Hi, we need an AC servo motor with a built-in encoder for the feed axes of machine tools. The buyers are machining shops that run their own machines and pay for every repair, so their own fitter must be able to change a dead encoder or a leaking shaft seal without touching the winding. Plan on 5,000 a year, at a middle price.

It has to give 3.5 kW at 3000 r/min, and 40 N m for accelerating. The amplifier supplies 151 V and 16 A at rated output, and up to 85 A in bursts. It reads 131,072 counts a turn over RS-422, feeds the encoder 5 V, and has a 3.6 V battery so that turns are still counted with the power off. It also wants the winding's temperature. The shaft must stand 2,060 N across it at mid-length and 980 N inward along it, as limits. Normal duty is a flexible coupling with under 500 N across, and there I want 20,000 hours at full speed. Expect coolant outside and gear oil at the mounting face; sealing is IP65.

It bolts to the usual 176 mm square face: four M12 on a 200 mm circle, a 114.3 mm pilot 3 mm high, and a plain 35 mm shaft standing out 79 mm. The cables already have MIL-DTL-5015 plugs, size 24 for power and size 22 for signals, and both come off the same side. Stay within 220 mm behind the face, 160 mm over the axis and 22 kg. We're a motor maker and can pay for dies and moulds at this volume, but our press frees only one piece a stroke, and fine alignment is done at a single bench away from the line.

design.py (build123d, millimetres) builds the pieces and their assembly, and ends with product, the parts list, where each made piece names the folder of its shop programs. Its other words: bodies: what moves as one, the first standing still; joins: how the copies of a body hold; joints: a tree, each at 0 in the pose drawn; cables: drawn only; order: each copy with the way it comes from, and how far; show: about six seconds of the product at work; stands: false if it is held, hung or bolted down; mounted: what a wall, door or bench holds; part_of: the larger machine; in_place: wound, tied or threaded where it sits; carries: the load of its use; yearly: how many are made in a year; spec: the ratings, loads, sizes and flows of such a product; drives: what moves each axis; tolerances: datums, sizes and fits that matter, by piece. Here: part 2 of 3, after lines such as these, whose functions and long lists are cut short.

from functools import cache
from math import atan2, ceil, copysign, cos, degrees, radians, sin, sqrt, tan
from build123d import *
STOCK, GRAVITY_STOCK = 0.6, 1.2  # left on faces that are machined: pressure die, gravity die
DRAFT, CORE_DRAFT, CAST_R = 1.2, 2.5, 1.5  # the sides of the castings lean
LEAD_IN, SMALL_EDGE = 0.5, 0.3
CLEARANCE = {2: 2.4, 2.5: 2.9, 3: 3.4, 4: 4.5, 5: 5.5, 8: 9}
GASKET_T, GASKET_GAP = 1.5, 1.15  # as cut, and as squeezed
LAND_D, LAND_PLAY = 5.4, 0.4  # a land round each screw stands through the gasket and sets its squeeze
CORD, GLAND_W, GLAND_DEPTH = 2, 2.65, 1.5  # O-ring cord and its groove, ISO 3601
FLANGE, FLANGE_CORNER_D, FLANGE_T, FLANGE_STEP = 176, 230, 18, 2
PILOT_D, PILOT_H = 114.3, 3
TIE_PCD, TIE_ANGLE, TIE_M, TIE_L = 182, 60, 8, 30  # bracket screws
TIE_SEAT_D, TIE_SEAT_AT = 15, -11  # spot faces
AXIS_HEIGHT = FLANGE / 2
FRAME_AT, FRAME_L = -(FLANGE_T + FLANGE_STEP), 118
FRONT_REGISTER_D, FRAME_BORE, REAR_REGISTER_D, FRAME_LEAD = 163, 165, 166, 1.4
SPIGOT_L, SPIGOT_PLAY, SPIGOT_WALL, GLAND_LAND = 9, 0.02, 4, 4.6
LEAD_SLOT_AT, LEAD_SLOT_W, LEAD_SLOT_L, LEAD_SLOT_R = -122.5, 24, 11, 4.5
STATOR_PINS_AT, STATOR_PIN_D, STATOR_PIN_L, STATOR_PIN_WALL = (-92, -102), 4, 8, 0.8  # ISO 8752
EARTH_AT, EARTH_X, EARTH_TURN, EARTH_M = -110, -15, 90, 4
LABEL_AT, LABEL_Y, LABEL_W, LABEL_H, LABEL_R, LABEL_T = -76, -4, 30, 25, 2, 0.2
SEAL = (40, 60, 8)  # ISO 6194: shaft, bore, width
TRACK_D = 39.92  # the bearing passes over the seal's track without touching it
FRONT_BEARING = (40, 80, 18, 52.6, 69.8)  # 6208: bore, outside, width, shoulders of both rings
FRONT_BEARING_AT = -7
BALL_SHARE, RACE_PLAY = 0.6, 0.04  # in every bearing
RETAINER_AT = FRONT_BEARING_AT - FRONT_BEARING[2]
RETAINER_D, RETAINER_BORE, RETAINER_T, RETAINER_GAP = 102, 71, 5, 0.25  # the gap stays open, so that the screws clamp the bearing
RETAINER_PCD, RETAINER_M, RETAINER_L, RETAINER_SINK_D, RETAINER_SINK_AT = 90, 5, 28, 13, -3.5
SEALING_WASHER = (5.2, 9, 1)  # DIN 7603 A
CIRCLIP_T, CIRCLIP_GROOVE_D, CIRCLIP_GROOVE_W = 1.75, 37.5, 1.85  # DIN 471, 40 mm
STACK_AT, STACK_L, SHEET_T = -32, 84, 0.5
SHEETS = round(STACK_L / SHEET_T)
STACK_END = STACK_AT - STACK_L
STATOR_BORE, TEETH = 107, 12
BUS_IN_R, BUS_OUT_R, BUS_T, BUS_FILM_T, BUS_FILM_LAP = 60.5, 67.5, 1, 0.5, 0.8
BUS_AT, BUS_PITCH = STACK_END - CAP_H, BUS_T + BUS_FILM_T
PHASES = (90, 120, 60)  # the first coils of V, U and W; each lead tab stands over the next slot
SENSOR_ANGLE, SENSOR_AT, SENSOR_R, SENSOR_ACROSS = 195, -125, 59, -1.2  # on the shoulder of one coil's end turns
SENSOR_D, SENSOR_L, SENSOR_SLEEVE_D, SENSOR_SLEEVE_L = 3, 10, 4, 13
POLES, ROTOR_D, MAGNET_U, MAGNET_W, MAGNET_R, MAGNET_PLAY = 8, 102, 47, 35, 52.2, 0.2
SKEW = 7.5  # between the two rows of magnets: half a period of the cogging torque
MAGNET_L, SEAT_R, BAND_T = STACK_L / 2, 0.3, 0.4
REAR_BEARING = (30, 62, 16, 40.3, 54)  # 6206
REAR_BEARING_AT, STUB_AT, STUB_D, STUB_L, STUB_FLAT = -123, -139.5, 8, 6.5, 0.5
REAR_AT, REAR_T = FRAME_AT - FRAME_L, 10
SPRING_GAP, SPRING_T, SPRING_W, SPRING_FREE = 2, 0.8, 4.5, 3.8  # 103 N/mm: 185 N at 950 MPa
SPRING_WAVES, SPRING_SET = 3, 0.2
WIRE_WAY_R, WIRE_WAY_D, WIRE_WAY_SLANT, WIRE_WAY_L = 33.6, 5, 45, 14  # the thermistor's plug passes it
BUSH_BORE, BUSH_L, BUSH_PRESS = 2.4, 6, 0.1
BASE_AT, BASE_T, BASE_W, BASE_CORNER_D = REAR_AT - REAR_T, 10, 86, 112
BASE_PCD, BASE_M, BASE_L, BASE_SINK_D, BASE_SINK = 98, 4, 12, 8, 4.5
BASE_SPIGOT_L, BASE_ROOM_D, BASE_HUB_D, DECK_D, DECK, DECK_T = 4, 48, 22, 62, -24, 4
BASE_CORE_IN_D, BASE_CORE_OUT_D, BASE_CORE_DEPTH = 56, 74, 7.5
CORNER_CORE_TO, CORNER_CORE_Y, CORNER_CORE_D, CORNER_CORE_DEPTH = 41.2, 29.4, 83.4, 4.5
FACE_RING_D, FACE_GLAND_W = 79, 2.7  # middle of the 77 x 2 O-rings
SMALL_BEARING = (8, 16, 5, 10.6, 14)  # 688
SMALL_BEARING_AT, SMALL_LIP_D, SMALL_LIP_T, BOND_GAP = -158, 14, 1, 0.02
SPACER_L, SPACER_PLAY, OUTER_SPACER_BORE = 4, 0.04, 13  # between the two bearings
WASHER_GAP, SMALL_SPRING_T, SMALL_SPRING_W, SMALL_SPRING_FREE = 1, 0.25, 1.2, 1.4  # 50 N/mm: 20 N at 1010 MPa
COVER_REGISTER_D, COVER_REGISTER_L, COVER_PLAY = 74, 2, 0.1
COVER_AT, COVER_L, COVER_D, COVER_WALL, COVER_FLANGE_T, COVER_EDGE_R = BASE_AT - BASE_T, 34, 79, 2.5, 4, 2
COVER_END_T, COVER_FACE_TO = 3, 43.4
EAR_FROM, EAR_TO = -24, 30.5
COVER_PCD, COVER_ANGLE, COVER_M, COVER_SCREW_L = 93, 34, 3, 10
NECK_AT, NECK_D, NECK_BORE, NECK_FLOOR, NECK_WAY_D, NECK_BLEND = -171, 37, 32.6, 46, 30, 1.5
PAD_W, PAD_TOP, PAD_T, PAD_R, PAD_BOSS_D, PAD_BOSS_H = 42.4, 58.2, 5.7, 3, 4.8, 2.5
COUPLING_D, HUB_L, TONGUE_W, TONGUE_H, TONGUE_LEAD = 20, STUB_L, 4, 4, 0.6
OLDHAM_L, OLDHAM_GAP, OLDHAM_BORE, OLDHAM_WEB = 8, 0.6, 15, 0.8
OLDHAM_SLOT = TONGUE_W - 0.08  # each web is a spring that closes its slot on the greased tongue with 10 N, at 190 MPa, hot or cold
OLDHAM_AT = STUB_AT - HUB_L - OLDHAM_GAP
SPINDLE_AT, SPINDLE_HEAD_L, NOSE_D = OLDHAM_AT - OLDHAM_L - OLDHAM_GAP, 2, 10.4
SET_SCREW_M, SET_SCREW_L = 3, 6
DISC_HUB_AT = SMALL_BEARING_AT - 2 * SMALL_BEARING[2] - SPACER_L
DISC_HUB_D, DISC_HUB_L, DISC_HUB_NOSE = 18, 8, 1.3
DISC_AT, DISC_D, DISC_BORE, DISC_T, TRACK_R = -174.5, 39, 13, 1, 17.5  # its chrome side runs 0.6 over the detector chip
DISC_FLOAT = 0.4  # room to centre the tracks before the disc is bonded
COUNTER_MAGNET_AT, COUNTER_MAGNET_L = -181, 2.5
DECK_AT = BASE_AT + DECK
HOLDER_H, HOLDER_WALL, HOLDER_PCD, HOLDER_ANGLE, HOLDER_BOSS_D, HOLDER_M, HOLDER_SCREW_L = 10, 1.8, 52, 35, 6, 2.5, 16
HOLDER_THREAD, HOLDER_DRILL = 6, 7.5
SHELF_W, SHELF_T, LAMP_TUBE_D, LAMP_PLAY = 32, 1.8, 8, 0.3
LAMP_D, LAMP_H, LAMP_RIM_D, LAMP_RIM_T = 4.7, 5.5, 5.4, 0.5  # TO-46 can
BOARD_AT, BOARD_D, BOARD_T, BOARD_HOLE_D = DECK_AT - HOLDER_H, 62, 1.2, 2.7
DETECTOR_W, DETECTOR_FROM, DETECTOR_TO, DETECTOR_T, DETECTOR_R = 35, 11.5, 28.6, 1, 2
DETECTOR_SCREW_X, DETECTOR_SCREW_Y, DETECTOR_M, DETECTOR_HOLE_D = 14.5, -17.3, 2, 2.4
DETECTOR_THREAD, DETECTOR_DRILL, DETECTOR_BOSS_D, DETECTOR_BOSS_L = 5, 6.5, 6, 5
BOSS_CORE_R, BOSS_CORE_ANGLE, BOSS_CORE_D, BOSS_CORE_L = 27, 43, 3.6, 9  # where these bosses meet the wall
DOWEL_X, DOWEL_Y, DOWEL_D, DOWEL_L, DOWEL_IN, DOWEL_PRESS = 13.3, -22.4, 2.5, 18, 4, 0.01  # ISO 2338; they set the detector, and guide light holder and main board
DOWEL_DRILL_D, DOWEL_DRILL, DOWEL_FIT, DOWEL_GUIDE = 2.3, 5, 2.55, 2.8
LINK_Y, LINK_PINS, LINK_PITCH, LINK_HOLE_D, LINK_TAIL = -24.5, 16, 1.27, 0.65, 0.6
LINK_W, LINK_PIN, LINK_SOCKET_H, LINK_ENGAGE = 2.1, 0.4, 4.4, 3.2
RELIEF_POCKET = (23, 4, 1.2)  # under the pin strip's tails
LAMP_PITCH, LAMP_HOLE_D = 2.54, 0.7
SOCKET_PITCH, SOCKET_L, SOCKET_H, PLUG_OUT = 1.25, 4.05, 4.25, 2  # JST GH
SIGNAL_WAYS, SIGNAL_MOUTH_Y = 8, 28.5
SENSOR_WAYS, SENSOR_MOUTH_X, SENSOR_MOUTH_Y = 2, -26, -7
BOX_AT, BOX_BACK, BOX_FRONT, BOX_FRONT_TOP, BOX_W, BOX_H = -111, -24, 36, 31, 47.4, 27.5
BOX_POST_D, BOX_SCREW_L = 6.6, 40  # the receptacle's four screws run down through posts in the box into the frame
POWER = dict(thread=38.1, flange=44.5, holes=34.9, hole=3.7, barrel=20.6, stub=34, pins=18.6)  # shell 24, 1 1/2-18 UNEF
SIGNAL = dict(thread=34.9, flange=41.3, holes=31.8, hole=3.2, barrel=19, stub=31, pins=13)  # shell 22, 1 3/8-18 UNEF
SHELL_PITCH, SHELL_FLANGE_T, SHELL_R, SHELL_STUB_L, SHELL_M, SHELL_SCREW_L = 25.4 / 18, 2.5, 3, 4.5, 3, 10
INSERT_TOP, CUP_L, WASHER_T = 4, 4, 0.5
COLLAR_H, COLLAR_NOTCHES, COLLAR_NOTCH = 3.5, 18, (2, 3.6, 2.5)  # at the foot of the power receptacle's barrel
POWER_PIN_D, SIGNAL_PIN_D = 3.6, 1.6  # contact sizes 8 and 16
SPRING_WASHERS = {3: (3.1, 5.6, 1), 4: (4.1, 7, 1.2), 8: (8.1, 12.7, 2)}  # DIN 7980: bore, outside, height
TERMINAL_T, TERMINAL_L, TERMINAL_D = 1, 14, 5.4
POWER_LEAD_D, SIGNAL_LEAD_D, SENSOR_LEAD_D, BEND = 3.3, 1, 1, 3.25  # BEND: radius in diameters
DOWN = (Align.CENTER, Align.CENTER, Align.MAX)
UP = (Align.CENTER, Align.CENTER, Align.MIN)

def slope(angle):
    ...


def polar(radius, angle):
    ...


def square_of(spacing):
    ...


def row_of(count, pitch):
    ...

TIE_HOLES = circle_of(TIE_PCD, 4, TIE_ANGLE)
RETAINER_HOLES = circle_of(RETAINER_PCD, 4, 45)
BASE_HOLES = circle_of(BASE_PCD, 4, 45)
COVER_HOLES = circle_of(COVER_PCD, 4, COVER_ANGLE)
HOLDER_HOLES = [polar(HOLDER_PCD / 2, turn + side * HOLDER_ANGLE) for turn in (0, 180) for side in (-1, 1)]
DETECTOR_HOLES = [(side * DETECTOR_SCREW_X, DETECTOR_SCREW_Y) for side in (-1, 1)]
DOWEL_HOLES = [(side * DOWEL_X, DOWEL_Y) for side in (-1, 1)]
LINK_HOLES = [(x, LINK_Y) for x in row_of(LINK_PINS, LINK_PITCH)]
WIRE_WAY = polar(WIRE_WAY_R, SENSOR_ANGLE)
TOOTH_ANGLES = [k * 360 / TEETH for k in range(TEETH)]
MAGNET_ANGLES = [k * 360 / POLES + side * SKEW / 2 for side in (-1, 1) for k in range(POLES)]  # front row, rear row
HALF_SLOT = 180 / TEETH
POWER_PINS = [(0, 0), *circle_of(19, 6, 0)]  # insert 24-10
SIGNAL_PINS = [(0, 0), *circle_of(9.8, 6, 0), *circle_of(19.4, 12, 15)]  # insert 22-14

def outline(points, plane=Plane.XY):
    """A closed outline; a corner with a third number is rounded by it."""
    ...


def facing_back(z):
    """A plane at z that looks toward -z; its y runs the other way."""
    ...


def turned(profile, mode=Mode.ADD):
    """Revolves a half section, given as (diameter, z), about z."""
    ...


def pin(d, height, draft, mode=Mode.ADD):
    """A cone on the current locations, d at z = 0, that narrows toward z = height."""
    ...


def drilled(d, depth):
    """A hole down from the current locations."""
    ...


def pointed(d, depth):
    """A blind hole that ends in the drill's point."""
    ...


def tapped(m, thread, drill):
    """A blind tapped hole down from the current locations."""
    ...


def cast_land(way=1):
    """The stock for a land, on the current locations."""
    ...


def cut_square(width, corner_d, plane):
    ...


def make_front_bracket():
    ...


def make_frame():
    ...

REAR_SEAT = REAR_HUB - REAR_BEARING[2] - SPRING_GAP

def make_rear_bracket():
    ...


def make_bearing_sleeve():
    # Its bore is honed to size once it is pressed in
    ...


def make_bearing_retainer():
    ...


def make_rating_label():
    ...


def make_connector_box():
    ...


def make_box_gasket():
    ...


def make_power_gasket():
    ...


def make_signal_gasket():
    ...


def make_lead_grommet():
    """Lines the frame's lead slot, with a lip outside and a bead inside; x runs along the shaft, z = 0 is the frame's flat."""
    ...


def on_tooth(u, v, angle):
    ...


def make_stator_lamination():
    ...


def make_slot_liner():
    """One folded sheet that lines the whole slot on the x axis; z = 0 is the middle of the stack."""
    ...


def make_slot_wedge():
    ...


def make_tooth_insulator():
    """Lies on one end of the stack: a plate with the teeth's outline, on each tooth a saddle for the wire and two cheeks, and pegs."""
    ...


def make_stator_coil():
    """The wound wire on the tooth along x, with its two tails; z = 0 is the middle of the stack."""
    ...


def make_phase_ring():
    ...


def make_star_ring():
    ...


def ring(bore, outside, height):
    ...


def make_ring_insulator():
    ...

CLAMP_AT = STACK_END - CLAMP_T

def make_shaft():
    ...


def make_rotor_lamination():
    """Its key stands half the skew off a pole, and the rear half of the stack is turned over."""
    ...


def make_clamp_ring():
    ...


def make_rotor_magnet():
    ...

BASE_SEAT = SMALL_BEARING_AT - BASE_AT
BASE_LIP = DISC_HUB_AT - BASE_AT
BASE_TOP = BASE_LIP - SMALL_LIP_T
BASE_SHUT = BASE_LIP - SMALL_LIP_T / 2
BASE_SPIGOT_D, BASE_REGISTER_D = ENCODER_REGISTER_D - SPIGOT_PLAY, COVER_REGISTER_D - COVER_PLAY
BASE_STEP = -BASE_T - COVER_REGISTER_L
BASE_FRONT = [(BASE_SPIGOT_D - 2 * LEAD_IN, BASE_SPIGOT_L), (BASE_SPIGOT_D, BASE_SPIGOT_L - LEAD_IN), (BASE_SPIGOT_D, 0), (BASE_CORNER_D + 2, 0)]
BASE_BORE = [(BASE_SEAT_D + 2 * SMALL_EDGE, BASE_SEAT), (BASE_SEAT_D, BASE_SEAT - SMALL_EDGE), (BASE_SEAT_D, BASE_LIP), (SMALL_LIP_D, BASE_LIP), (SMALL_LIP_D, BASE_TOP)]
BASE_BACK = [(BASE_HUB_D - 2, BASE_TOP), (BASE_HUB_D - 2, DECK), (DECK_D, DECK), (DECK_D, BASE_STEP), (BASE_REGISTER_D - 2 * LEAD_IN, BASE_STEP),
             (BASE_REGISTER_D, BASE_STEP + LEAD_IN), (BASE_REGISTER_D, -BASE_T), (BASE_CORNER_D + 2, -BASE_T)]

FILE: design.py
@cache
def encoder_base_casting():
    s, inward = STOCK, 2 * slope(CORE_DRAFT)
    tip, under = BASE_SPIGOT_L + s, DECK + DECK_T
    with BuildPart() as casting:
        extrude(cut_square(BASE_W, BASE_CORNER_D, facing_back(s)), BASE_T + 2 * s, taper=DRAFT + 0.3)
        # Spigot, cover register, deck and bearing hub
        turned([(0, tip), (BASE_SPIGOT_D + s, tip), (BASE_SPIGOT_D + 2 * s, 0), (BASE_REGISTER_D + 2 * s + 0.2, 0), (BASE_REGISTER_D + 2 * s + 0.2, -BASE_T),
                (BASE_REGISTER_D + 2 * s, BASE_STEP - s), (DECK_D + 2 * s, BASE_STEP - s, 1), (DECK_D + s, DECK - s), (BASE_HUB_D, DECK - s, 1),
                (BASE_HUB_D - 0.4, BASE_TOP - s), (0, BASE_TOP - s)])
        seat, lip = SMALL_BEARING[1] - s, SMALL_LIP_D - 2 * s
        turned([(0, tip), (BASE_ROOM_D, tip), (BASE_ROOM_D - (tip - under) * inward, under, CAST_R), (BASE_HUB_D + 0.7, under, CAST_R), (BASE_HUB_D, BASE_SEAT + s),
                (seat, BASE_SEAT + s), (seat - 1.2, BASE_LIP + s), (lip + 0.2, BASE_LIP + s), (lip, BASE_SHUT), (lip + 0.2, BASE_TOP - s), (0, BASE_TOP - s)], Mode.SUBTRACT)
        with Locations(*[(x, y, under + DETECTOR_BOSS_L) for x, y in DETECTOR_HOLES]):
            pin(DETECTOR_BOSS_D, -DETECTOR_BOSS_L - 1, -CORE_DRAFT)
        with Locations(*[(*polar(BOSS_CORE_R, side * BOSS_CORE_ANGLE - 90), DECK - s) for side in (-1, 1)]):
            pin(BOSS_CORE_D, BOSS_CORE_L, CORE_DRAFT, Mode.SUBTRACT)
        lean = (BASE_CORE_DEPTH + s) * 2 * slope(4)
        turned([(BASE_CORE_IN_D, s), (BASE_CORE_OUT_D, s), (BASE_CORE_OUT_D - lean, -BASE_CORE_DEPTH, 1), (BASE_CORE_IN_D + lean, -BASE_CORE_DEPTH, 1)], Mode.SUBTRACT)
        with BuildSketch(facing_back(s)) as corners:  # cored out beside each screw
            Rectangle(2 * CORNER_CORE_TO, 2 * CORNER_CORE_Y)
            Rectangle(2 * CORNER_CORE_Y, 2 * CORNER_CORE_TO)
            Circle(CORNER_CORE_D / 2, mode=Mode.SUBTRACT)
            fillet(corners.vertices(), 1.2)
        extrude(amount=CORNER_CORE_DEPTH + s, taper=4, mode=Mode.SUBTRACT)
        with Locations(*[(x, y, -BASE_T - s) for x, y in BASE_HOLES]):
            pin(BASE_SINK_D - s, BASE_SINK, 4, Mode.SUBTRACT)
    return casting.part


def make_encoder_base():
    far = BASE_CORNER_D + 2
    with BuildPart() as base:
        add(encoder_base_casting())
        turned([(0, BASE_TOP - 1), (far, BASE_TOP - 1), *BASE_BACK[::-1], *BASE_BORE[::-1], (BASE_HUB_D + 4, BASE_SEAT), (BASE_HUB_D + 4, BASE_SPIGOT_L),
                *BASE_FRONT, (far, BASE_SPIGOT_L + 1), (0, BASE_SPIGOT_L + 1)], Mode.SUBTRACT)
        # O-ring grooves, wire way, screw and dowel holes, and a relief under the detector board
        for z in (-GLAND_DEPTH, -BASE_T):
            with Locations((0, 0, z)):
                add(ring(FACE_RING_D - FACE_GLAND_W, FACE_RING_D + FACE_GLAND_W, GLAND_DEPTH), mode=Mode.SUBTRACT)
        with Locations(WIRE_WAY):
            drilled(WIRE_WAY_D, -DECK)
        with Locations(*[Pos(x, y, -BASE_T) * Rot(180, 0, 0) for x, y in BASE_HOLES]):
            drilled(BASE_SINK_D, BASE_SINK)
            drilled(CLEARANCE[BASE_M], BASE_T)
        with Locations(*COVER_HOLES):
            drilled(COVER_M, BASE_T)
        with Locations(*[Pos(x, y, DECK) * Rot(180, 0, 0) for x, y in HOLDER_HOLES]):
            tapped(HOLDER_M, HOLDER_THREAD, HOLDER_DRILL)
        with Locations(*[Pos(x, y, DECK) * Rot(180, 0, 0) for x, y in DETECTOR_HOLES]):
            tapped(DETECTOR_M, DETECTOR_THREAD, DETECTOR_DRILL)
        with Locations(*[Pos(x, y, DECK) * Rot(180, 0, 0) for x, y in DOWEL_HOLES]):
            drilled(DOWEL_D - DOWEL_PRESS, DOWEL_IN)
            pointed(DOWEL_DRILL_D, DOWEL_DRILL)
        with BuildSketch(Plane.XY.offset(DECK)):
            with Locations((0, LINK_Y)):
                SlotOverall(*RELIEF_POCKET[:2])
        extrude(amount=RELIEF_POCKET[2], mode=Mode.SUBTRACT)
    return base.part


NECK = NECK_AT - COVER_AT
PAD_HOLES = [(x, y - NECK) for x, y in square_of(SIGNAL["holes"])]
COVER_BORE = [(COVER_REGISTER_D + 0.6, 0), (COVER_REGISTER_D, -0.3), (COVER_REGISTER_D, -COVER_REGISTER_L - 0.5)]


def level(y):
    """A plane square to the neck, seen from above: x as on the piece, and y against the piece's z."""
    return Plane(origin=(0, y, 0), x_dir=(1, 0, 0), z_dir=(0, 1, 0))


def underside(y):
    """All that lies over y, with draft both ways from the cover's parting."""
    rise, high = COVER_L * slope(1), PAD_TOP + STOCK
    return outline([(y, STOCK), (y + rise, STOCK + COVER_L), (high, STOCK + COVER_L), (high, -2 * COVER_L), (y + 2 * rise, -2 * COVER_L)], Plane.YZ)


def cover_room():
    """The inside of the cup."""
    mouth, floor = COVER_D - 2 * COVER_WALL - STOCK, COVER_END_T - COVER_L
    with BuildPart() as room:
        turned([(0, STOCK), (mouth, STOCK), (mouth - 2 * (STOCK - floor) * slope(1.7), floor, CAST_R), (0, floor)])
    return room.part


def neck_room():
    """The receptacle's well, and the way from it into the cup."""
    with BuildPart() as room:
        with Locations(level(PAD_TOP + STOCK)), Locations((0, -NECK)):
            pin(NECK_BORE, NECK_FLOOR - PAD_TOP - STOCK, CORE_DRAFT)
        with BuildSketch(Plane(origin=(0, NECK_FLOOR, NECK), x_dir=(1, 0, 0), z_dir=(0, -1, 0))) as way:
            Circle(NECK_WAY_D / 2)
            split(bisect_by=Plane.XZ.offset(NECK + COVER_FLANGE_T), keep=Keep.TOP)
            fillet(way.vertices().group_by(Axis.Y)[-1], 2)
        extrude(amount=NECK_FLOOR - COVER_D / 2 + 9, taper=CORE_DRAFT)
    return room.part


@cache
def encoder_cover_casting():
    s, top, lean = STOCK, PAD_TOP + STOCK, slope(1)
    front, back = NECK + SIGNAL["flange"] / 2, NECK - SIGNAL["flange"] / 2
    with BuildPart() as pad:
        wide = lambda z: PAD_W / 2 - abs(z - s) * lean
        side = [(wide(front), -front, PAD_R), (wide(s), -s), (wide(back), -back, PAD_R)]
        extrude(outline([*side, *[(-x, *rest) for x, *rest in side[::-1]]], level(top)), top, dir=(0, -1, 0))
        extrude(underside(PAD_TOP - PAD_T), PAD_W, both=True, mode=Mode.INTERSECT)
    with BuildPart() as bosses:
        with BuildSketch(level(top)):
            for way in (-1, 1):
                with Locations(Location((way * SIGNAL["holes"] / 2, SIGNAL["holes"] / 2 - NECK), -90 + 0.6 * way)), Locations((8, 0)):
                    SlotCenterToCenter(16, PAD_BOSS_D)
        extrude(amount=-top)
        extrude(underside(PAD_TOP - PAD_T - PAD_BOSS_H), PAD_W, both=True, mode=Mode.INTERSECT)
    with BuildPart() as bulge:
        with BuildSketch(level(top)):
            with Locations((0, -NECK)):
                Circle(NECK_D / 2)
        extrude(amount=-top)
        extrude(underside(BASE_W / 2 + 0.5), PAD_W, both=True, mode=Mode.INTERSECT)
        split(bisect_by=Plane.XY, keep=Keep.TOP)
    cup_d = lambda z: COVER_D + 2 * (z + COVER_FLANGE_T) * lean
    with BuildPart() as cup:
        # The neck blends into the cup, and the cup's end is rounded after that
        far, edge = -COVER_L - COVER_EDGE_R, COVER_EDGE_R - COVER_L
        turned([(0, -1), (cup_d(-1), -1), (cup_d(far), far), (0, far)])
        with BuildSketch(level(top)):
            with BuildLine():
                tangent = NECK_D / 2 * cos(radians(1)), -NECK + NECK_D / 2 * sin(radians(1))
                foot = tangent[0] + (tangent[1] - 1) * lean
                Polyline(tangent, (foot, 1), (-foot, 1), (-tangent[0], tangent[1]))
                ThreePointArc(tangent, (0, NECK_D / 2 - NECK), (-tangent[0], tangent[1]))
            make_face()
        extrude(amount=COVER_D / 4 - top)
        fillet([line for line in cup.edges(Select.NEW) if line.center().Z < -COVER_FLANGE_T], NECK_BLEND)
        turned([(0, far), (0, -COVER_L), (cup_d(-COVER_L), -COVER_L, COVER_EDGE_R), (cup_d(edge + 0.1), edge + 0.1), (COVER_D + 4, edge + 0.1), (COVER_D + 4, far)], Mode.SUBTRACT)
    with BuildPart() as casting:
        # Flange with four ears like a pinwheel, and the tab that carries the neck
        with Locations((0, 0, s)):
            pin(BASE_W - 1, -COVER_FLANGE_T - s, 2)
        for k in range(4):
            ear = [(BASE_W / 4, EAR_FROM), (BASE_W / 2, EAR_FROM, 2), (BASE_W / 2, EAR_TO, 2), (BASE_W / 4, EAR_TO)]
            extrude(outline([(x, -y, *r) for x, y, *r in ear[::-1]], facing_back(s).rotated((0, 0, 90 * k))), COVER_FLANGE_T + s, taper=2)
        tab = [(-PAD_W / 2 + 0.2, -top + 2), (PAD_W / 2 - 0.2, -top + 2), (PAD_W / 2 - 0.2, 0), (-PAD_W / 2 + 0.2, 0)]
        extrude(outline(tab, facing_back(s)), COVER_FLANGE_T + s, taper=2)
        turned([(0, -1), (COVER_D + 3, -1), (COVER_D + 3, -COVER_FLANGE_T), (COVER_D, -COVER_FLANGE_T, 0.8), (cup_d(-2 * COVER_FLANGE_T), -2 * COVER_FLANGE_T), (0, -2 * COVER_FLANGE_T)])
        add(cup.part)
        add(bulge.part)
        add(pad.part)
        add(bosses.part)
        with Locations(level(top)), Locations(*PAD_HOLES):
            cast_land()
        add(cover_room(), mode=Mode.SUBTRACT)
        add(neck_room(), mode=Mode.SUBTRACT)
    return casting.part


def make_encoder_cover():
    with BuildPart() as cover:
        add(encoder_cover_casting())
        split(bisect_by=level(PAD_TOP), keep=Keep.BOTTOM)
        with Locations((0, COVER_FACE_TO, 0)):  # the joint face, as far as the base reaches
            Box(2 * BASE_W, 2 * BASE_W, 1, align=(Align.CENTER, Align.MAX, Align.MIN), mode=Mode.SUBTRACT)
        turned([(0, 0), *COVER_BORE, (0, COVER_BORE[-1][1])], Mode.SUBTRACT)
        with Locations(*COVER_HOLES):
            drilled(CLEARANCE[COVER_M], COVER_FLANGE_T)
        with Locations(level(PAD_TOP + GASKET_GAP)), Locations(*PAD_HOLES):
            Cylinder(LAND_D / 2, GASKET_GAP, align=DOWN)
            drilled(SHELL_M, GASKET_GAP + PAD_T + PAD_BOSS_H)
    return cover.part


def tongue(turn, z, way):
    """Cuts a coupling tongue with its lead-in out of the TONGUE_H that stand on z."""
    top, flank = z + way * TONGUE_H, TONGUE_W / 2
    waste = [(flank, z), (flank, top - way * TONGUE_LEAD), (flank - TONGUE_LEAD, top), (COUPLING_D, top), (COUPLING_D, z)]
    for side in (0, 180):
        extrude(outline(waste, Plane.YZ.rotated((0, 0, turn + side))), COUPLING_D, both=True, mode=Mode.SUBTRACT)


def make_coupling_hub():
    end, edge = -HUB_L - TONGUE_H, SMALL_EDGE
    with BuildPart() as hub:
        turned([(STUB_D, -edge), (STUB_D + 2 * edge, 0), (COUPLING_D - 2 * edge, 0), (COUPLING_D, -edge), (COUPLING_D, end), (STUB_D, end)])
        tongue(0, -HUB_L, -1)
        with Locations(level(COUPLING_D / 2)), Locations((0, HUB_L / 2)):
            drilled(SET_SCREW_M, COUPLING_D / 2)
    return hub.part


def make_coupling_disc():  # Oldham centre
    with BuildPart() as disc:
        Cylinder(COUPLING_D / 2, OLDHAM_L, align=DOWN)
        drilled(OLDHAM_BORE, OLDHAM_L)
        half = [(OLDHAM_SLOT / 2 + TONGUE_LEAD, 0), (OLDHAM_SLOT / 2, -TONGUE_LEAD), (OLDHAM_SLOT / 2, OLDHAM_WEB - OLDHAM_L)]
        for plane in (Plane.YZ, Plane(origin=(0, 0, -OLDHAM_L), x_dir=(1, 0, 0), z_dir=(0, 1, 0))):
            extrude(outline([*half, *[(-x, z) for x, z in half[::-1]]], plane), COUPLING_D, both=True, mode=Mode.SUBTRACT)
    return disc.part


SPINDLE_END = COUNTER_MAGNET_AT + COUNTER_MAGNET_L - SPINDLE_AT
SPINDLE_D = SMALL_BEARING[0] - BOND_GAP
SPINDLE = [(SPINDLE_D - 2 * SMALL_EDGE, SPINDLE_END), (SPINDLE_D, SPINDLE_END + SMALL_EDGE), (SPINDLE_D, SMALL_BEARING_AT - SPINDLE_AT),
           (NOSE_D, SMALL_BEARING_AT - SPINDLE_AT), (NOSE_D, -SPINDLE_HEAD_L), (COUPLING_D - 2 * SMALL_EDGE, -SPINDLE_HEAD_L), (COUPLING_D, SMALL_EDGE - SPINDLE_HEAD_L), (COUPLING_D, TONGUE_H)]


def make_encoder_shaft():
    with BuildPart() as spindle:
        turned([(0, SPINDLE_END), *SPINDLE, (0, TONGUE_H)])
        tongue(90, 0, 1)
    return spindle.part


INNER_SPACER = (SMALL_BEARING[0], NOSE_D, SPACER_L)  # bore, outside, length
OUTER_SPACER = (OUTER_SPACER_BORE, SMALL_BEARING[1] - SPACER_PLAY, SPACER_L - WASHER_GAP)


def spacer(bore, outside, length):
    with BuildPart() as part:
        add(ring(bore, outside, length))
        chamfer(part.edges().filter_by(GeomType.CIRCLE), SMALL_EDGE)
    return part.part


def make_inner_spacer():
    return spacer(*INNER_SPACER)


def make_outer_spacer():
    return spacer(*OUTER_SPACER)


DISC_HUB_BORE, DISC_SPIGOT_D = SPINDLE_D + BOND_GAP, DISC_BORE - DISC_FLOAT
DISC_HUB = [(DISC_SPIGOT_D - 2 * SMALL_EDGE, -DISC_HUB_L), (DISC_SPIGOT_D, SMALL_EDGE - DISC_HUB_L), (DISC_SPIGOT_D, DISC_AT - DISC_HUB_AT), (DISC_HUB_D, DISC_AT - DISC_HUB_AT),
            (DISC_HUB_D, -DISC_HUB_NOSE), (NOSE_D, -DISC_HUB_NOSE), (NOSE_D, 0)]


def make_disc_hub():
    with BuildPart() as hub:
        turned([(DISC_HUB_BORE, -DISC_HUB_L), *DISC_HUB, (DISC_HUB_BORE + 2 * SMALL_EDGE, 0), (DISC_HUB_BORE, -SMALL_EDGE)])
    return hub.part


def make_light_holder():  # dust ring with the lamp's seat; z = 0 is the face under the main board
    lean = 2 * HOLDER_H * slope(0.7)
    with BuildPart() as holder:
        turned([(DECK_D, 0), (DECK_D - lean, HOLDER_H), (DECK_D - 2 * HOLDER_WALL + lean, HOLDER_H), (DECK_D - 2 * HOLDER_WALL, 0)])
        with BuildSketch():
            with Locations(*[Location((x, y), degrees(atan2(y, x))) for x, y in HOLDER_HOLES]):
                Circle(HOLDER_BOSS_D / 2)
                with Locations((2.2, 0)):
                    Rectangle(4.4, HOLDER_BOSS_D - 2)
        extrude(amount=HOLDER_H, taper=0.7)
        with BuildSketch():
            with Locations((0, LAMP_TUBE_D / 2 + 1 - TRACK_R)):
                RectangleRounded(SHELF_W, DECK_D / 2, 3, align=(Align.CENTER, Align.MAX))
            Circle(DECK_D / 2 - 0.6, mode=Mode.INTERSECT)
        extrude(amount=SHELF_T)
        with Locations((0, -TRACK_R)):
            pin(LAMP_TUBE_D, LAMP_H, 1)
            pin(LAMP_D + LAMP_PLAY, LAMP_H, 1, Mode.SUBTRACT)
            pin(LAMP_RIM_D + LAMP_PLAY, LAMP_RIM_T + LAMP_PLAY, 1, Mode.SUBTRACT)
        with Locations(*[(x, y, HOLDER_H) for x, y in HOLDER_HOLES]):
            pin(CLEARANCE[HOLDER_M] + 0.1, -HOLDER_H, 0.5, Mode.SUBTRACT)
        with BuildSketch():
            with Locations((0, LINK_Y)):
                RectangleRounded(LINK_PINS * LINK_PITCH + 1.5, LINK_W + 1, 0.5)
            with Locations(*DOWEL_HOLES):
                Circle(DOWEL_GUIDE / 2)
        extrude(amount=SHELF_T, mode=Mode.SUBTRACT)
    return holder.part


def make_main_board():
    with BuildPart() as board:
        with BuildSketch():
            Circle(BOARD_D / 2)
            for d, holes in ((BOARD_HOLE_D, HOLDER_HOLES), (DOWEL_GUIDE, DOWEL_HOLES), (LINK_HOLE_D, LINK_HOLES), (LAMP_HOLE_D, [(x, -TRACK_R) for x in row_of(2, LAMP_PITCH)])):
                with Locations(*holes):
                    Circle(d / 2, mode=Mode.SUBTRACT)
        extrude(amount=BOARD_T)
    return board.part


def make_detector_board():
    with BuildPart() as board:
        with BuildSketch() as sketch:
            with Locations((0, -DETECTOR_FROM)):
                Rectangle(DETECTOR_W, DETECTOR_TO, align=(Align.CENTER, Align.MAX))
            Circle(DETECTOR_TO, mode=Mode.INTERSECT)
            fillet(sketch.vertices(), DETECTOR_R)
            for d, holes in ((DETECTOR_HOLE_D, DETECTOR_HOLES), (DOWEL_FIT, DOWEL_HOLES), (LINK_HOLE_D, LINK_HOLES)):
                with Locations(*holes):
                    Circle(d / 2, mode=Mode.SUBTRACT)
        extrude(amount=DETECTOR_T)
    return board.part


# ---- Bought parts
CAP_HEADS = {4: (7, 3), 5: (8.5, 4), 8: (13, 6)}  # ISO 4762: head, key
PAN_HEADS = {2: (4, 1.6), 2.5: (5, 2.1), 3: (5.6, 2.4)}  # ISO 7045: head, height


def shank(m, length):
    tip = min(0.12 * m, 0.6)
    return [(0, -length), (m - 2 * tip, -length), (m, tip - length), (m, 0)]


def socket(key, z, depth):
    with BuildSketch(Plane.XY.offset(z)) as hexagon:
        RegularPolygon(key / 2, 6, major_radius=False)
    extrude(hexagon.sketch, -depth, mode=Mode.SUBTRACT)


def make_cap_screw(m, length):
    head, key = CAP_HEADS[m]
    with BuildPart() as screw:
        turned([*shank(m, length), (head, 0), (head, 0.9 * m), (0.9 * head, m), (0, m)])
        socket(key, m, 0.55 * m)
    return screw.part


def make_pan_screw(m, length):
    head, height = PAN_HEADS[m]
    with BuildPart() as screw:
        turned([*shank(m, length), (head, 0), (head, height, 0.55 * height), (0, height)])
        with Locations((0, 0, height)):
            Box(0.9 * m, 0.2 * m, 0.55 * height, align=DOWN, mode=Mode.SUBTRACT)
            Box(0.2 * m, 0.9 * m, 0.55 * height, align=DOWN, mode=Mode.SUBTRACT)
    return screw.part


def make_set_screw():
    with BuildPart() as screw:
        turned([*shank(SET_SCREW_M, SET_SCREW_L), (0, 0)])
        socket(SET_SCREW_M / 2, 0, 2)
    return screw.part


def make_spring_washer(m):
    bore, outside, height = SPRING_WASHERS[m]
    with BuildPart() as washer:
        add(ring(bore, outside, height))
        Box(outside, 0.5, height, align=(Align.MIN, Align.CENTER, Align.MIN), mode=Mode.SUBTRACT)
    return washer.part


def make_stator_pin():
    """A slotted spring pin, as it sits in its hole."""
    d, bore = STATOR_PIN_D, STATOR_PIN_D - 2 * STATOR_PIN_WALL
    with BuildPart() as spring_pin:
        turned([(bore, 0), (d - 0.6, 0), (d, 0.7), (d, STATOR_PIN_L - 0.7), (d - 0.6, STATOR_PIN_L), (bore, STATOR_PIN_L)])
        Box(d, 0.3, STATOR_PIN_L, align=(Align.MAX, Align.CENTER, Align.MIN), mode=Mode.SUBTRACT)
    return spring_pin.part


def ball_row(bearing):
    """The radius that the balls run on, and their own."""
    bore, outside = bearing[:2]
    return (bore + outside) / 4, BALL_SHARE * (outside - bore) / 4


def make_inner_ring(bearing):
    bore, _, width, shoulder, _ = bearing
    pitch, ball = ball_row(bearing)
    with BuildPart() as inner:
        add(ring(bore, shoulder, width))
        chamfer(inner.edges().filter_by(GeomType.CIRCLE).group_by(SortBy.RADIUS)[0], width / 18)
        with Locations((0, 0, width / 2)):
            Torus(pitch, ball + RACE_PLAY, mode=Mode.SUBTRACT)
    return inner.part


def make_outer_ring(bearing):
    """With its two seals."""
    _, outside, width, shoulder, land = bearing
    pitch, ball = ball_row(bearing)
    edge, sunk, seal, lip, race = width / 18, 0.3, 0.3 + width / 14, shoulder + 0.1, 2 * pitch + 1.2 * ball
    half = [(race, seal), (lip, seal), (lip, sunk), (land, sunk), (land, 0), (outside - 2 * edge, 0), (outside, edge)]
    with BuildPart() as outer:
        turned([*half, *[(d, width - z) for d, z in half[::-1]]])
        with Locations((0, 0, width / 2)):
            Torus(pitch, ball)
    return outer.part


def make_oil_seal():
    """z = 0 is its open side, with the sprung lip, which faces the machine's oil."""
    _, bore, width = SEAL
    lip, back = TRACK_D, width - 2.8
    with BuildPart() as seal:
        turned([(bore + 0.1, 0, 0.6), (bore + 0.1, width - 0.8), (bore - 0.6, width), (lip + 4, width), (lip - 0.1, width - 0.5), (lip - 0.1, width - 1), (lip + 2, width - 2),
                (lip - 0.3, 2.6), (lip + 2.5, 1.2), (lip + 7, 1.2, 0.8), (lip + 7, 3.6, 0.6), (lip + 5, 4.2), (lip + 5, back), (bore - 4.5, back, 1.2), (bore - 4.5, 0, 0.6)])
    return seal.part


def make_o_ring(bore):
    with BuildPart() as o_ring:
        Torus((bore + CORD) / 2, CORD / 2)
    return o_ring.part


def make_circlip():
    with BuildPart() as clip:
        with BuildSketch():
            with Locations((0, -1)):
                Circle(CIRCLIP_GROOVE_D / 2 + 3.4)
            with Locations((-4.5, 21.5), (4.5, 21.5)):
                Circle(3)
                Circle(1.25, mode=Mode.SUBTRACT)
            Circle(CIRCLIP_GROOVE_D / 2, mode=Mode.SUBTRACT)
            Rectangle(3.6, CIRCLIP_GROOVE_D, align=(Align.CENTER, Align.MIN), mode=Mode.SUBTRACT)
        extrude(amount=CIRCLIP_T)
    return clip.part


def make_wave_spring(bore, width, thickness, height):
    """For a bearing seat of that bore."""
    rise, steps, rim = height - thickness, 8 * SPRING_WAVES, bore / 2 - width / 10
    with BuildPart() as spring:
        wave = lambda r: Edge.make_spline([(*polar(r, k * 360 / steps), rise * (1 - cos(radians(k * 45))) / 2) for k in range(steps)], periodic=True)
        strip = Face.make_surface_from_curves(wave(rim - width), wave(rim))
        extrude(strip, thickness, dir=(0, 0, 1))
    return spring.part


def make_toothed_washer():
    with BuildPart() as washer:
        add(ring(3.2, 6, WASHER_T))
        with PolarLocations(3, 9):
            Box(1.6, 0.5, WASHER_T, align=UP, mode=Mode.SUBTRACT)
    return washer.part


def make_dowel():
    with BuildPart() as dowel:
        Cylinder(DOWEL_D / 2, DOWEL_L, align=UP)
        chamfer(dowel.edges().filter_by(GeomType.CIRCLE), DOWEL_D / 10)
    return dowel.part


def make_counter_magnet():
    with BuildPart() as magnet:
        Cylinder(SPINDLE_D / 2, COUNTER_MAGNET_L, align=UP)
        chamfer(magnet.edges().filter_by(GeomType.CIRCLE), 0.2)
    return magnet.part

def make_receptacle(shell, pins, pin_d, collar=False):
    """Shell and insert; z = 0 is the underside of the flange."""
    d, top, stub = shell["thread"], SHELL_FLANGE_T + shell["barrel"], shell["stub"]
    root, start = d - 1.5, SHELL_FLANGE_T + COLLAR_H
    turns = int((top - start - 1) / SHELL_PITCH)
    thread = [(size, start + (k + part) * SHELL_PITCH) for k in range(turns) for size, part in ((root, 0), (d, 0.42), (d, 0.55))]
    with BuildPart() as receptacle:
        with BuildSketch():
            RectangleRounded(shell["flange"], shell["flange"], SHELL_R)
            with Locations(*square_of(shell["holes"])):
                Circle(shell["hole"] / 2, mode=Mode.SUBTRACT)
        extrude(amount=SHELL_FLANGE_T)
        turned([(0, -SHELL_STUB_L), (stub, -SHELL_STUB_L), (stub, 1), (root, 1), *thread, (root, start + turns * SHELL_PITCH), (root, top, 0.4),
                (d - 4.5, top), (d - 4.5, INSERT_TOP), (0, INSERT_TOP)])
        if collar:
            with Locations((0, 0, SHELL_FLANGE_T)):
                add(ring(root - 1, d, COLLAR_H - SMALL_EDGE))
                with PolarLocations(d / 2, COLLAR_NOTCHES, 180 / COLLAR_NOTCHES):
                    Box(*COLLAR_NOTCH, align=UP, mode=Mode.SUBTRACT)
        with Locations(((d - 4.5) / 2, 0, INSERT_TOP)):  # polarising key
            Box(2, 2.4, top - INSERT_TOP - 2, align=UP)
        with Locations(*[(x, y, INSERT_TOP) for x, y in pins]):
            drilled(pin_d, INSERT_TOP + SHELL_STUB_L)
    return receptacle.part


def make_contact(shell, d):
    """A pin with its solder cup."""
    top, cup = SHELL_FLANGE_T + shell["pins"], -SHELL_STUB_L
    with BuildPart() as contact:
        turned([(0, cup - 1), (1.1 * d, cup - 1), (1.1 * d, cup - CUP_L), (1.5 * d, cup - CUP_L), (1.5 * d, cup), (d, cup), (d, top, 0.4 * d), (0, top)])
    return contact.part


def make_earth_terminal():
    with BuildPart() as terminal:
        with BuildSketch():
            Circle(4)
            Rectangle(TERMINAL_L, 4, align=(Align.MIN, Align.CENTER))
            Circle(2.15, mode=Mode.SUBTRACT)
        extrude(amount=TERMINAL_T)
        with BuildSketch(Plane.YZ.offset(TERMINAL_L / 2)):
            with Locations((0, TERMINAL_D / 2)):
                Circle(TERMINAL_D / 2 - 0.1)
        extrude(amount=TERMINAL_L / 2)
    return terminal.part


def make_thermistor():
    with BuildPart() as sensor:
        turned([(0, 0), (SENSOR_D, 0), (SENSOR_D, SENSOR_L, 1), (0, SENSOR_L)])
    return sensor.part


def make_thermistor_sleeve():
    """Closed at its far end."""
    with BuildPart() as sleeve:
        turned([(SENSOR_D, 0), (SENSOR_SLEEVE_D, 0), (SENSOR_SLEEVE_D, SENSOR_SLEEVE_L, 1), (0, SENSOR_SLEEVE_L), (0, SENSOR_SLEEVE_L - 1), (SENSOR_D, SENSOR_SLEEVE_L - 1)])
    return sleeve.part


def make_lamp():
    """A point source in a metal can, with the collimating lens in its cap."""
    lens, can = LAMP_D - 0.7, LAMP_H - 1
    with BuildPart() as lamp:
        turned([(0, 0), (LAMP_RIM_D, 0), (LAMP_RIM_D, LAMP_RIM_T), (LAMP_D, LAMP_RIM_T), (LAMP_D, can), (0, can)])
        with BuildSketch(Plane.XZ):
            with Locations((0, can)):
                Ellipse(lens / 2, LAMP_H - can)
            split(bisect_by=Plane.YZ)
        revolve(axis=Axis.Z)
        with Locations(*[(x, 0) for x in row_of(2, LAMP_PITCH)]):
            Cylinder(0.225, BOARD_T + 1, align=DOWN)
    return lamp.part


def make_pin_strip():
    """z = 0 is the top of the detector board."""
    with BuildPart() as strip:
        Box(LINK_PINS * LINK_PITCH, LINK_W, 2.5, align=UP)
        with Locations(*[(x, 0, -DETECTOR_T - LINK_TAIL) for x in row_of(LINK_PINS, LINK_PITCH)]):
            Box(LINK_PIN, LINK_PIN, LINK_TAIL + HOLDER_H - LINK_SOCKET_H + LINK_ENGAGE, align=UP)
    return strip.part


def make_pin_socket():
    """z = 0 is the underside of the main board."""
    with BuildPart() as strip:
        Box(LINK_PINS * LINK_PITCH + 0.4, LINK_W, LINK_SOCKET_H, align=UP)
        with Locations(*[(x, 0) for x in row_of(LINK_PINS, LINK_PITCH)]):
            Box(LINK_PIN, LINK_PIN, BOARD_T + 0.8, align=DOWN)
            with Locations((0, 0, LINK_SOCKET_H)):
                Box(LINK_PIN, LINK_PIN, LINK_SOCKET_H - 0.4, align=DOWN, mode=Mode.SUBTRACT)
    return strip.part


def make_socket(ways):
    """JST GH side entry; its mouth is at the origin and faces +y."""
    width = (ways - 1) * SOCKET_PITCH
    with BuildPart() as header:
        Box(width + 4.5, SOCKET_L, SOCKET_H, align=(Align.CENTER, Align.MAX, Align.MIN))
        with Locations((0, 0, 0.7)):
            Box(width + 2.6, SOCKET_L - 0.8, 2.9, align=(Align.CENTER, Align.MAX, Align.MIN), mode=Mode.SUBTRACT)
        with Locations((0, -1, 3)):  # window for the latch
            Box(2.2, 1.4, 2, align=(Align.CENTER, Align.MAX, Align.MIN), mode=Mode.SUBTRACT)
    return header.part


def make_plug(ways):
    width = (ways - 1) * SOCKET_PITCH
    with BuildPart() as plug:
        with Locations((0, PLUG_OUT, 0.7)):
            Box(width + 2.5, PLUG_OUT + SOCKET_L - 0.8, 2.85, align=(Align.CENTER, Align.MAX, Align.MIN))
        extrude(outline([(-1.05, 3.5), (-1.05, 3.95), (-1.3, 3.95), (-2.3, 3.5)], Plane.YZ), 1, both=True)
    return plug.part


# ---- Places
MOTOR = Plane(origin=(0, 0, AXIS_HEIGHT), x_dir=(0, 1, 0), z_dir=(1, 0, 0)).location
BOX = Pos(BOX_AT, 0, FLANGE + GASKET_GAP)
POWER_SEAT = BOX * Pos(0, 0, BOX_H + GASKET_GAP)
SIGNAL_SEAT = Pos(NECK_AT, 0, AXIS_HEIGHT + PAD_TOP + GASKET_GAP)
EARTH = Pos(EARTH_AT, EARTH_X, FLANGE) * Rot(0, 0, EARTH_TURN)
UNDER_GASKET = Pos(0, 0, -(GASKET_GAP + GASKET_T) / 2)


def at(station, x=0, y=0, turn=0):
    """A piece whose z points to the shaft end."""
    return MOTOR * Pos(x, y, station) * Rot(0, 0, turn)


def back(station, x=0, y=0, turn=0):
    """A piece whose z points to the encoder."""
    return at(station, x, y, turn) * Rot(0, 180, 0)


BOARD_TOP = BOARD_AT - BOARD_T
SIGNAL_MOUTH = back(BOARD_TOP, 0, SIGNAL_MOUTH_Y)
SENSOR_MOUTH = back(BOARD_TOP, SENSOR_MOUTH_X, SENSOR_MOUTH_Y, 90)
SENSOR = at(SENSOR_AT, *on_tooth(SENSOR_R, SENSOR_ACROSS, SENSOR_ANGLE), SENSOR_ANGLE) * Rot(0, 90, 0)
GLAND = GLAND_LAND + GLAND_W / 2
FACE_GLAND = GLAND_DEPTH - CORD / 2 + 0.25

if __name__ == "__main__":
    stator_sheet, rotor_sheet = make_stator_lamination(), make_rotor_lamination()
    liner, wedge, cap, coil, magnet = make_slot_liner(), make_slot_wedge(), make_tooth_insulator(), make_stator_coil(), make_rotor_magnet()
    phase_ring, film = make_phase_ring(), make_ring_insulator()
    bracket_screw, bracket_washer = make_cap_screw(TIE_M, TIE_L), make_spring_washer(TIE_M)
    shell_screw, washer, lock_washer = make_pan_screw(SHELL_M, SHELL_SCREW_L), ring(3.2, 7, WASHER_T), make_spring_washer(SHELL_M)
    on_washer, on_both = Pos(0, 0, WASHER_T), Pos(0, 0, WASHER_T + SPRING_WASHERS[SHELL_M][2])
    sheet_stations = [STACK_AT - (k + 1) * SHEET_T for k in range(SHEETS)]
    power_pin, signal_pin = make_contact(POWER, POWER_PIN_D), make_contact(SIGNAL, SIGNAL_PIN_D)
    face_ring = make_o_ring(FACE_RING_D - CORD)
    small_inner, small_outer = make_inner_ring(SMALL_BEARING), make_outer_ring(SMALL_BEARING)
    small_stations = [DISC_HUB_AT, SMALL_BEARING_AT - SMALL_BEARING[2]]
    spacer_station = DISC_HUB_AT + SMALL_BEARING[2]
    shell_places = [seat * Pos(x, y, SHELL_FLANGE_T) for seat, shell in ((POWER_SEAT, POWER), (SIGNAL_SEAT, SIGNAL)) for x, y in square_of(shell["holes"])]
    ear_places = [back(COVER_AT - COVER_FLANGE_T, x, y) for x, y in COVER_HOLES]
    tie_places = [at(TIE_SEAT_AT, x, y) for x, y in TIE_HOLES] + [back(BASE_AT, x, y) for x, y in TIE_HOLES]
    assembly = Compound(children=[
        at(FRAME_AT) * make_frame(),  # Frame-1
        at(0) * make_front_bracket(),  # Front bracket-1
        at(REAR_AT) * make_rear_bracket(),  # Rear bracket-1
        *[place * bracket_washer for place in tie_places],  # Bracket spring washer
        *[place * Pos(0, 0, SPRING_WASHERS[TIE_M][2]) * bracket_screw for place in tie_places],  # Bracket screw
        at(FRAME_AT - GLAND) * make_o_ring(FRONT_REGISTER_D - 2 * GLAND_DEPTH),  # Front O-ring-1
        at(REAR_AT + GLAND) * make_o_ring(REAR_REGISTER_D - 2 * GLAND_DEPTH),  # Rear O-ring-1
        Pos(LABEL_AT, -FLANGE / 2, AXIS_HEIGHT + LABEL_Y) * Rot(90, 0, 0) * make_rating_label(),  # Rating label-1
        *[at(station) * stator_sheet for station in sheet_stations],  # Stator lamination
        *[Pos(station, 0, FLANGE - STATOR_PIN_L) * make_stator_pin() for station in STATOR_PINS_AT],  # Stator pin
        *[at(STACK_AT - STACK_L / 2, turn=a + HALF_SLOT) * liner for a in TOOTH_ANGLES],  # Slot liner
        *[at(STACK_AT - STACK_L / 2, turn=a + HALF_SLOT) * wedge for a in TOOTH_ANGLES],  # Slot wedge
        *[place * cap for place in (at(STACK_AT), back(STACK_END))],  # Tooth insulator
        *[at(STACK_AT - STACK_L / 2, turn=a) * coil for a in TOOTH_ANGLES],  # Stator coil
        *[at(BUS_AT - k * BUS_PITCH - BUS_FILM_T) * film for k in range(5)],  # Ring insulator
        *[at(BUS_AT - (k + 1) * BUS_PITCH, turn=a) * phase_ring for k, a in enumerate(PHASES)],  # Phase ring
        at(BUS_AT - 4 * BUS_PITCH) * make_star_ring(),  # Star ring-1
        SENSOR * make_thermistor_sleeve(),  # Thermistor sleeve-1
        SENSOR * Pos(0, 0, SENSOR_SLEEVE_L - SENSOR_L - 1) * make_thermistor(),  # Thermistor-1
        at(0) * make_shaft(),  # Shaft-1
        *[at(station, turn=-SKEW / 2) * rotor_sheet for station in sheet_stations[:SHEETS // 2]],  # Rotor lamination
        *[back(station + SHEET_T, turn=SKEW / 2) * rotor_sheet for station in sheet_stations[SHEETS // 2:]],  # Rotor lamination
        at(CLAMP_AT) * make_clamp_ring(),  # Clamp ring-1
        *[at(STACK_AT - (k // POLES + 1) * MAGNET_L, turn=a) * magnet for k, a in enumerate(MAGNET_ANGLES)],  # Rotor magnet
        at(STACK_END) * ring(2 * MAGNET_R, 2 * (MAGNET_R + BAND_T), STACK_L),  # Magnet band-1
        at(RETAINER_AT) * make_inner_ring(FRONT_BEARING),  # Front bearing inner ring-1
        at(RETAINER_AT) * make_outer_ring(FRONT_BEARING),  # Front bearing outer ring-1
        at(FRONT_BEARING_AT) * make_circlip(),  # Circlip-1
        at(RETAINER_AT - RETAINER_T) * make_bearing_retainer(),  # Bearing retainer-1
        *[at(RETAINER_SINK_AT, x, y) * ring(*SEALING_WASHER) for x, y in RETAINER_HOLES],  # Sealing washer
        *[at(RETAINER_SINK_AT + SEALING_WASHER[2], x, y) * make_cap_screw(RETAINER_M, RETAINER_L) for x, y in RETAINER_HOLES],  # Retainer screw with thread lock
        back(PILOT_H) * make_oil_seal(),  # Oil seal-1
        at(REAR_BEARING_AT - REAR_BEARING[2]) * make_inner_ring(REAR_BEARING),  # Rear bearing inner ring-1
        at(REAR_BEARING_AT - REAR_BEARING[2]) * make_outer_ring(REAR_BEARING),  # Rear bearing outer ring-1
        at(REAR_AT + REAR_SEAT) * make_bearing_sleeve(),  # Bearing sleeve-1
        at(REAR_AT + REAR_SEAT) * make_wave_spring(REAR_BEARING[1], SPRING_W, SPRING_T, SPRING_GAP + SPRING_SET),  # Wave spring-1
        at(BASE_AT + BASE_STEP, *WIRE_WAY) * ring(BUSH_BORE, WIRE_WAY_D + BUSH_PRESS, BUSH_L),  # Wire sleeve-1
        Pos(LEAD_SLOT_AT, 0, FLANGE) * make_lead_grommet(),  # Lead grommet-1
        BOX * UNDER_GASKET * make_box_gasket(),  # Box gasket-1
        BOX * make_connector_box(),  # Connector box-1
        EARTH * make_earth_terminal(),  # Earth terminal-1
        EARTH * Pos(0, 0, TERMINAL_T) * make_spring_washer(EARTH_M),  # Earth spring washer-1
        EARTH * Pos(0, 0, TERMINAL_T + SPRING_WASHERS[EARTH_M][2]) * make_cap_screw(EARTH_M, 8),  # Earth screw-1
        POWER_SEAT * UNDER_GASKET * make_power_gasket(),  # Power gasket-1
        POWER_SEAT * make_receptacle(POWER, POWER_PINS, POWER_PIN_D, collar=True),  # Power receptacle-1
        *[POWER_SEAT * Pos(x, y) * power_pin for x, y in POWER_PINS],  # Power contact
        *[place * make_toothed_washer() for place in shell_places[:4]],  # Earthing washer
        *[place * on_washer * lock_washer for place in shell_places[:4]],  # Black spring washer
        *[place * on_both * make_pan_screw(SHELL_M, BOX_SCREW_L) for place in shell_places[:4]],  # Power receptacle screw
        at(STUB_AT) * make_coupling_hub(),  # Coupling hub-1
        Pos(STUB_AT - HUB_L / 2, 0, AXIS_HEIGHT + STUB_D / 2 - STUB_FLAT + SET_SCREW_L) * make_set_screw(),  # Hub set screw with thread lock-1
        at(OLDHAM_AT) * make_coupling_disc(),  # Coupling disc-1
        at(SPINDLE_AT) * make_encoder_shaft(),  # Encoder shaft-1
        at(BASE_AT) * make_encoder_base(),  # Encoder base-1
        *[at(station) * face_ring for station in (BASE_AT - FACE_GLAND, COVER_AT + FACE_GLAND)],  # Encoder O-ring
        *[back(COVER_AT + BASE_SINK, x, y) * make_cap_screw(BASE_M, BASE_L) for x, y in BASE_HOLES],  # Base screw with thread lock
        *[at(station) * small_inner for station in small_stations],  # Encoder bearing inner ring
        *[at(station) * small_outer for station in small_stations],  # Encoder bearing outer ring
        at(spacer_station) * make_inner_spacer(),  # Inner spacer-1
        at(spacer_station) * make_outer_spacer(),  # Outer spacer-1
        at(small_stations[1] - WASHER_GAP) * make_wave_spring(SMALL_BEARING[1], SMALL_SPRING_W, SMALL_SPRING_T, WASHER_GAP + SPRING_SET / 2),  # Encoder wave spring-1
        at(DISC_HUB_AT) * make_disc_hub(),  # Disc hub-1
        at(COUNTER_MAGNET_AT) * make_counter_magnet(),  # Turn counter magnet-1
        *[back(DECK_AT + DOWEL_IN, x, y) * make_dowel() for x, y in DOWEL_HOLES],  # Detector dowel
        at(DISC_AT - DISC_T) * ring(DISC_BORE, DISC_D, DISC_T),  # Code disc-1
        back(DECK_AT) * make_detector_board(),  # Detector board-1
        back(DECK_AT - DETECTOR_T, 0, LINK_Y) * make_pin_strip(),  # Pin strip-1
        *[back(DECK_AT - DETECTOR_T, x, y) * make_pan_screw(DETECTOR_M, 5) for x, y in DETECTOR_HOLES],  # Detector screw with thread lock
        at(BOARD_AT) * make_light_holder(),  # Light holder-1
        back(BOARD_AT) * make_main_board(),  # Main board-1
        at(BOARD_AT, 0, LINK_Y) * make_pin_socket(),  # Pin socket-1
        at(BOARD_AT, 0, -TRACK_R) * make_lamp(),  # Infrared LED-1
        *[back(BOARD_TOP, x, y) * make_pan_screw(HOLDER_M, HOLDER_SCREW_L) for x, y in HOLDER_HOLES],  # Board screw with thread lock
        SIGNAL_MOUTH * make_socket(SIGNAL_WAYS),  # Signal socket-1
        SIGNAL_MOUTH * make_plug(SIGNAL_WAYS),  # Signal plug-1
        SENSOR_MOUTH * make_socket(SENSOR_WAYS),  # Thermistor socket-1
        SENSOR_MOUTH * make_plug(SENSOR_WAYS),  # Thermistor plug-1
        at(COVER_AT) * make_encoder_cover(),  # Encoder cover-1
        SIGNAL_SEAT * UNDER_GASKET * make_signal_gasket(),  # Signal gasket-1
        SIGNAL_SEAT * make_receptacle(SIGNAL, SIGNAL_PINS, SIGNAL_PIN_D),  # Signal receptacle-1
        *[SIGNAL_SEAT * Pos(x, y) * signal_pin for x, y in SIGNAL_PINS],  # Signal contact
        *[place * washer for place in shell_places[4:] + ear_places],  # Bright washer
        *[place * on_washer * lock_washer for place in shell_places[4:] + ear_places],  # Bright spring washer
        *[place * on_both * shell_screw for place in shell_places[4:]],  # Signal receptacle screw
        *[place * on_both * make_pan_screw(COVER_M, COVER_SCREW_L) for place in ear_places],  # Cover screw
    ])


# ---- The product
def copies(name, count, first=1):
    return [f"{name}-{k}" for k in range(first, first + count)]


def made(folder, material, finish):
    return {"folder": folder, "material": material, "finish": finish}


def bought(name, finish, material=None, grams=None, **more):
    return {"bought": name, "finish": finish, **({"material": material} if material else {}), **({"grams": grams} if grams else {}), **more}


def fit(d, z, size):
    """A diameter that is held to a band and runs true with the axis."""
    return {"at": [0, -d / 2, z], "size": size, "position": 0.04, "ra": 1.6}


def face(r, z, place):
    """A face square to the axis that is held to its place."""
    return {"at": [0, -r, z], "place": place}


def flanks(width, z, turn):
    """Both flanks of one of the coupling's tongues or slots."""
    return [{"at": [*on_tooth(COUPLING_D / 2 - 1.5, side * width / 2, turn), z], "place": 0.012} for side in (-1, 1)]


def held(*features, datums=None):
    return {"general": "ISO 2768-mK", **({"datums": datums} if datums else {}), "features": list(features)}


def spot(place, point=(0, 0, 0)):
    return (place * Pos(*point)).position


def wire(d, colour, *stops):
    """A lead through (point, direction) stops on the standing body."""
    return {"d": d, "finish": f"{colour} plastic", "through": [["stator", *[[round(v, 3) for v in xyz] for xyz in stop]] for stop in stops]}


def bent_wire(d, colour, start, corners, end):
    """A lead of straight runs, with a round bend at each corner."""
    points = [start, *[Vector(x, y, AXIS_HEIGHT + z) for x, y, z in corners], end]
    ways = [(b - a).normalized() for a, b in zip(points, points[1:])]
    stops = [(start, ways[0])]
    for corner, before, after in zip(points[1:], ways, ways[1:]):
        turn, radius, inward = radians(before.get_angle(after)), BEND * d, (after - before * before.dot(after)).normalized()
        steps = ceil(degrees(turn) / 30)
        for t in (k * turn / steps for k in range(steps + 1)):
            stops.append((corner + before * radius * (sin(t) - tan(turn / 2)) + inward * radius * (1 - cos(t)), before * cos(t) + inward * sin(t)))
    return wire(d, colour, *stops, (end, ways[-1]))


def put(names, way, travel, **more):
    return {"put": names if isinstance(names, list) else [names], "from": list(way), "travel": travel, **more}


def one_by_one(names, way, travel):
    return [put(name, way, travel) for name in names]


FRONT, REAR, ABOVE, BELOW = (1, 0, 0), (-1, 0, 0), (0, 0, 1), (0, 0, -1)
STATOR_SHEETS, ROTOR_SHEETS = copies("Stator lamination", SHEETS), copies("Rotor lamination", SHEETS)
COILS, LINERS, WEDGES = copies("Stator coil", TEETH), copies("Slot liner", TEETH), copies("Slot wedge", TEETH)
CAPS, MAGNETS = copies("Tooth insulator", 2), copies("Rotor magnet", 2 * POLES)
FILMS, BUS_RINGS = copies("Ring insulator", 5), copies("Phase ring", 3) + ["Star ring-1"]
POWER_UNIT = ["Power receptacle-1", *copies("Power contact", len(POWER_PINS))]
SIGNAL_UNIT = ["Signal receptacle-1", *copies("Signal contact", len(SIGNAL_PINS))]
POWER_NAME = "MS3102A24-10P receptacle, 7 pins, 46 A 500 V, conductive black shell"
SIGNAL_NAME = "MS3102A22-14P receptacle, 19 pins, 13 A"
FRONT_NAME, REAR_NAME = "sealed ball bearing 6208-2RS 40 x 80 x 18", "sealed ball bearing 6206-2RS 30 x 62 x 16"


def cup(seat, contact):
    return spot(seat, (*contact, 1 - SHELL_STUB_L - CUP_L))
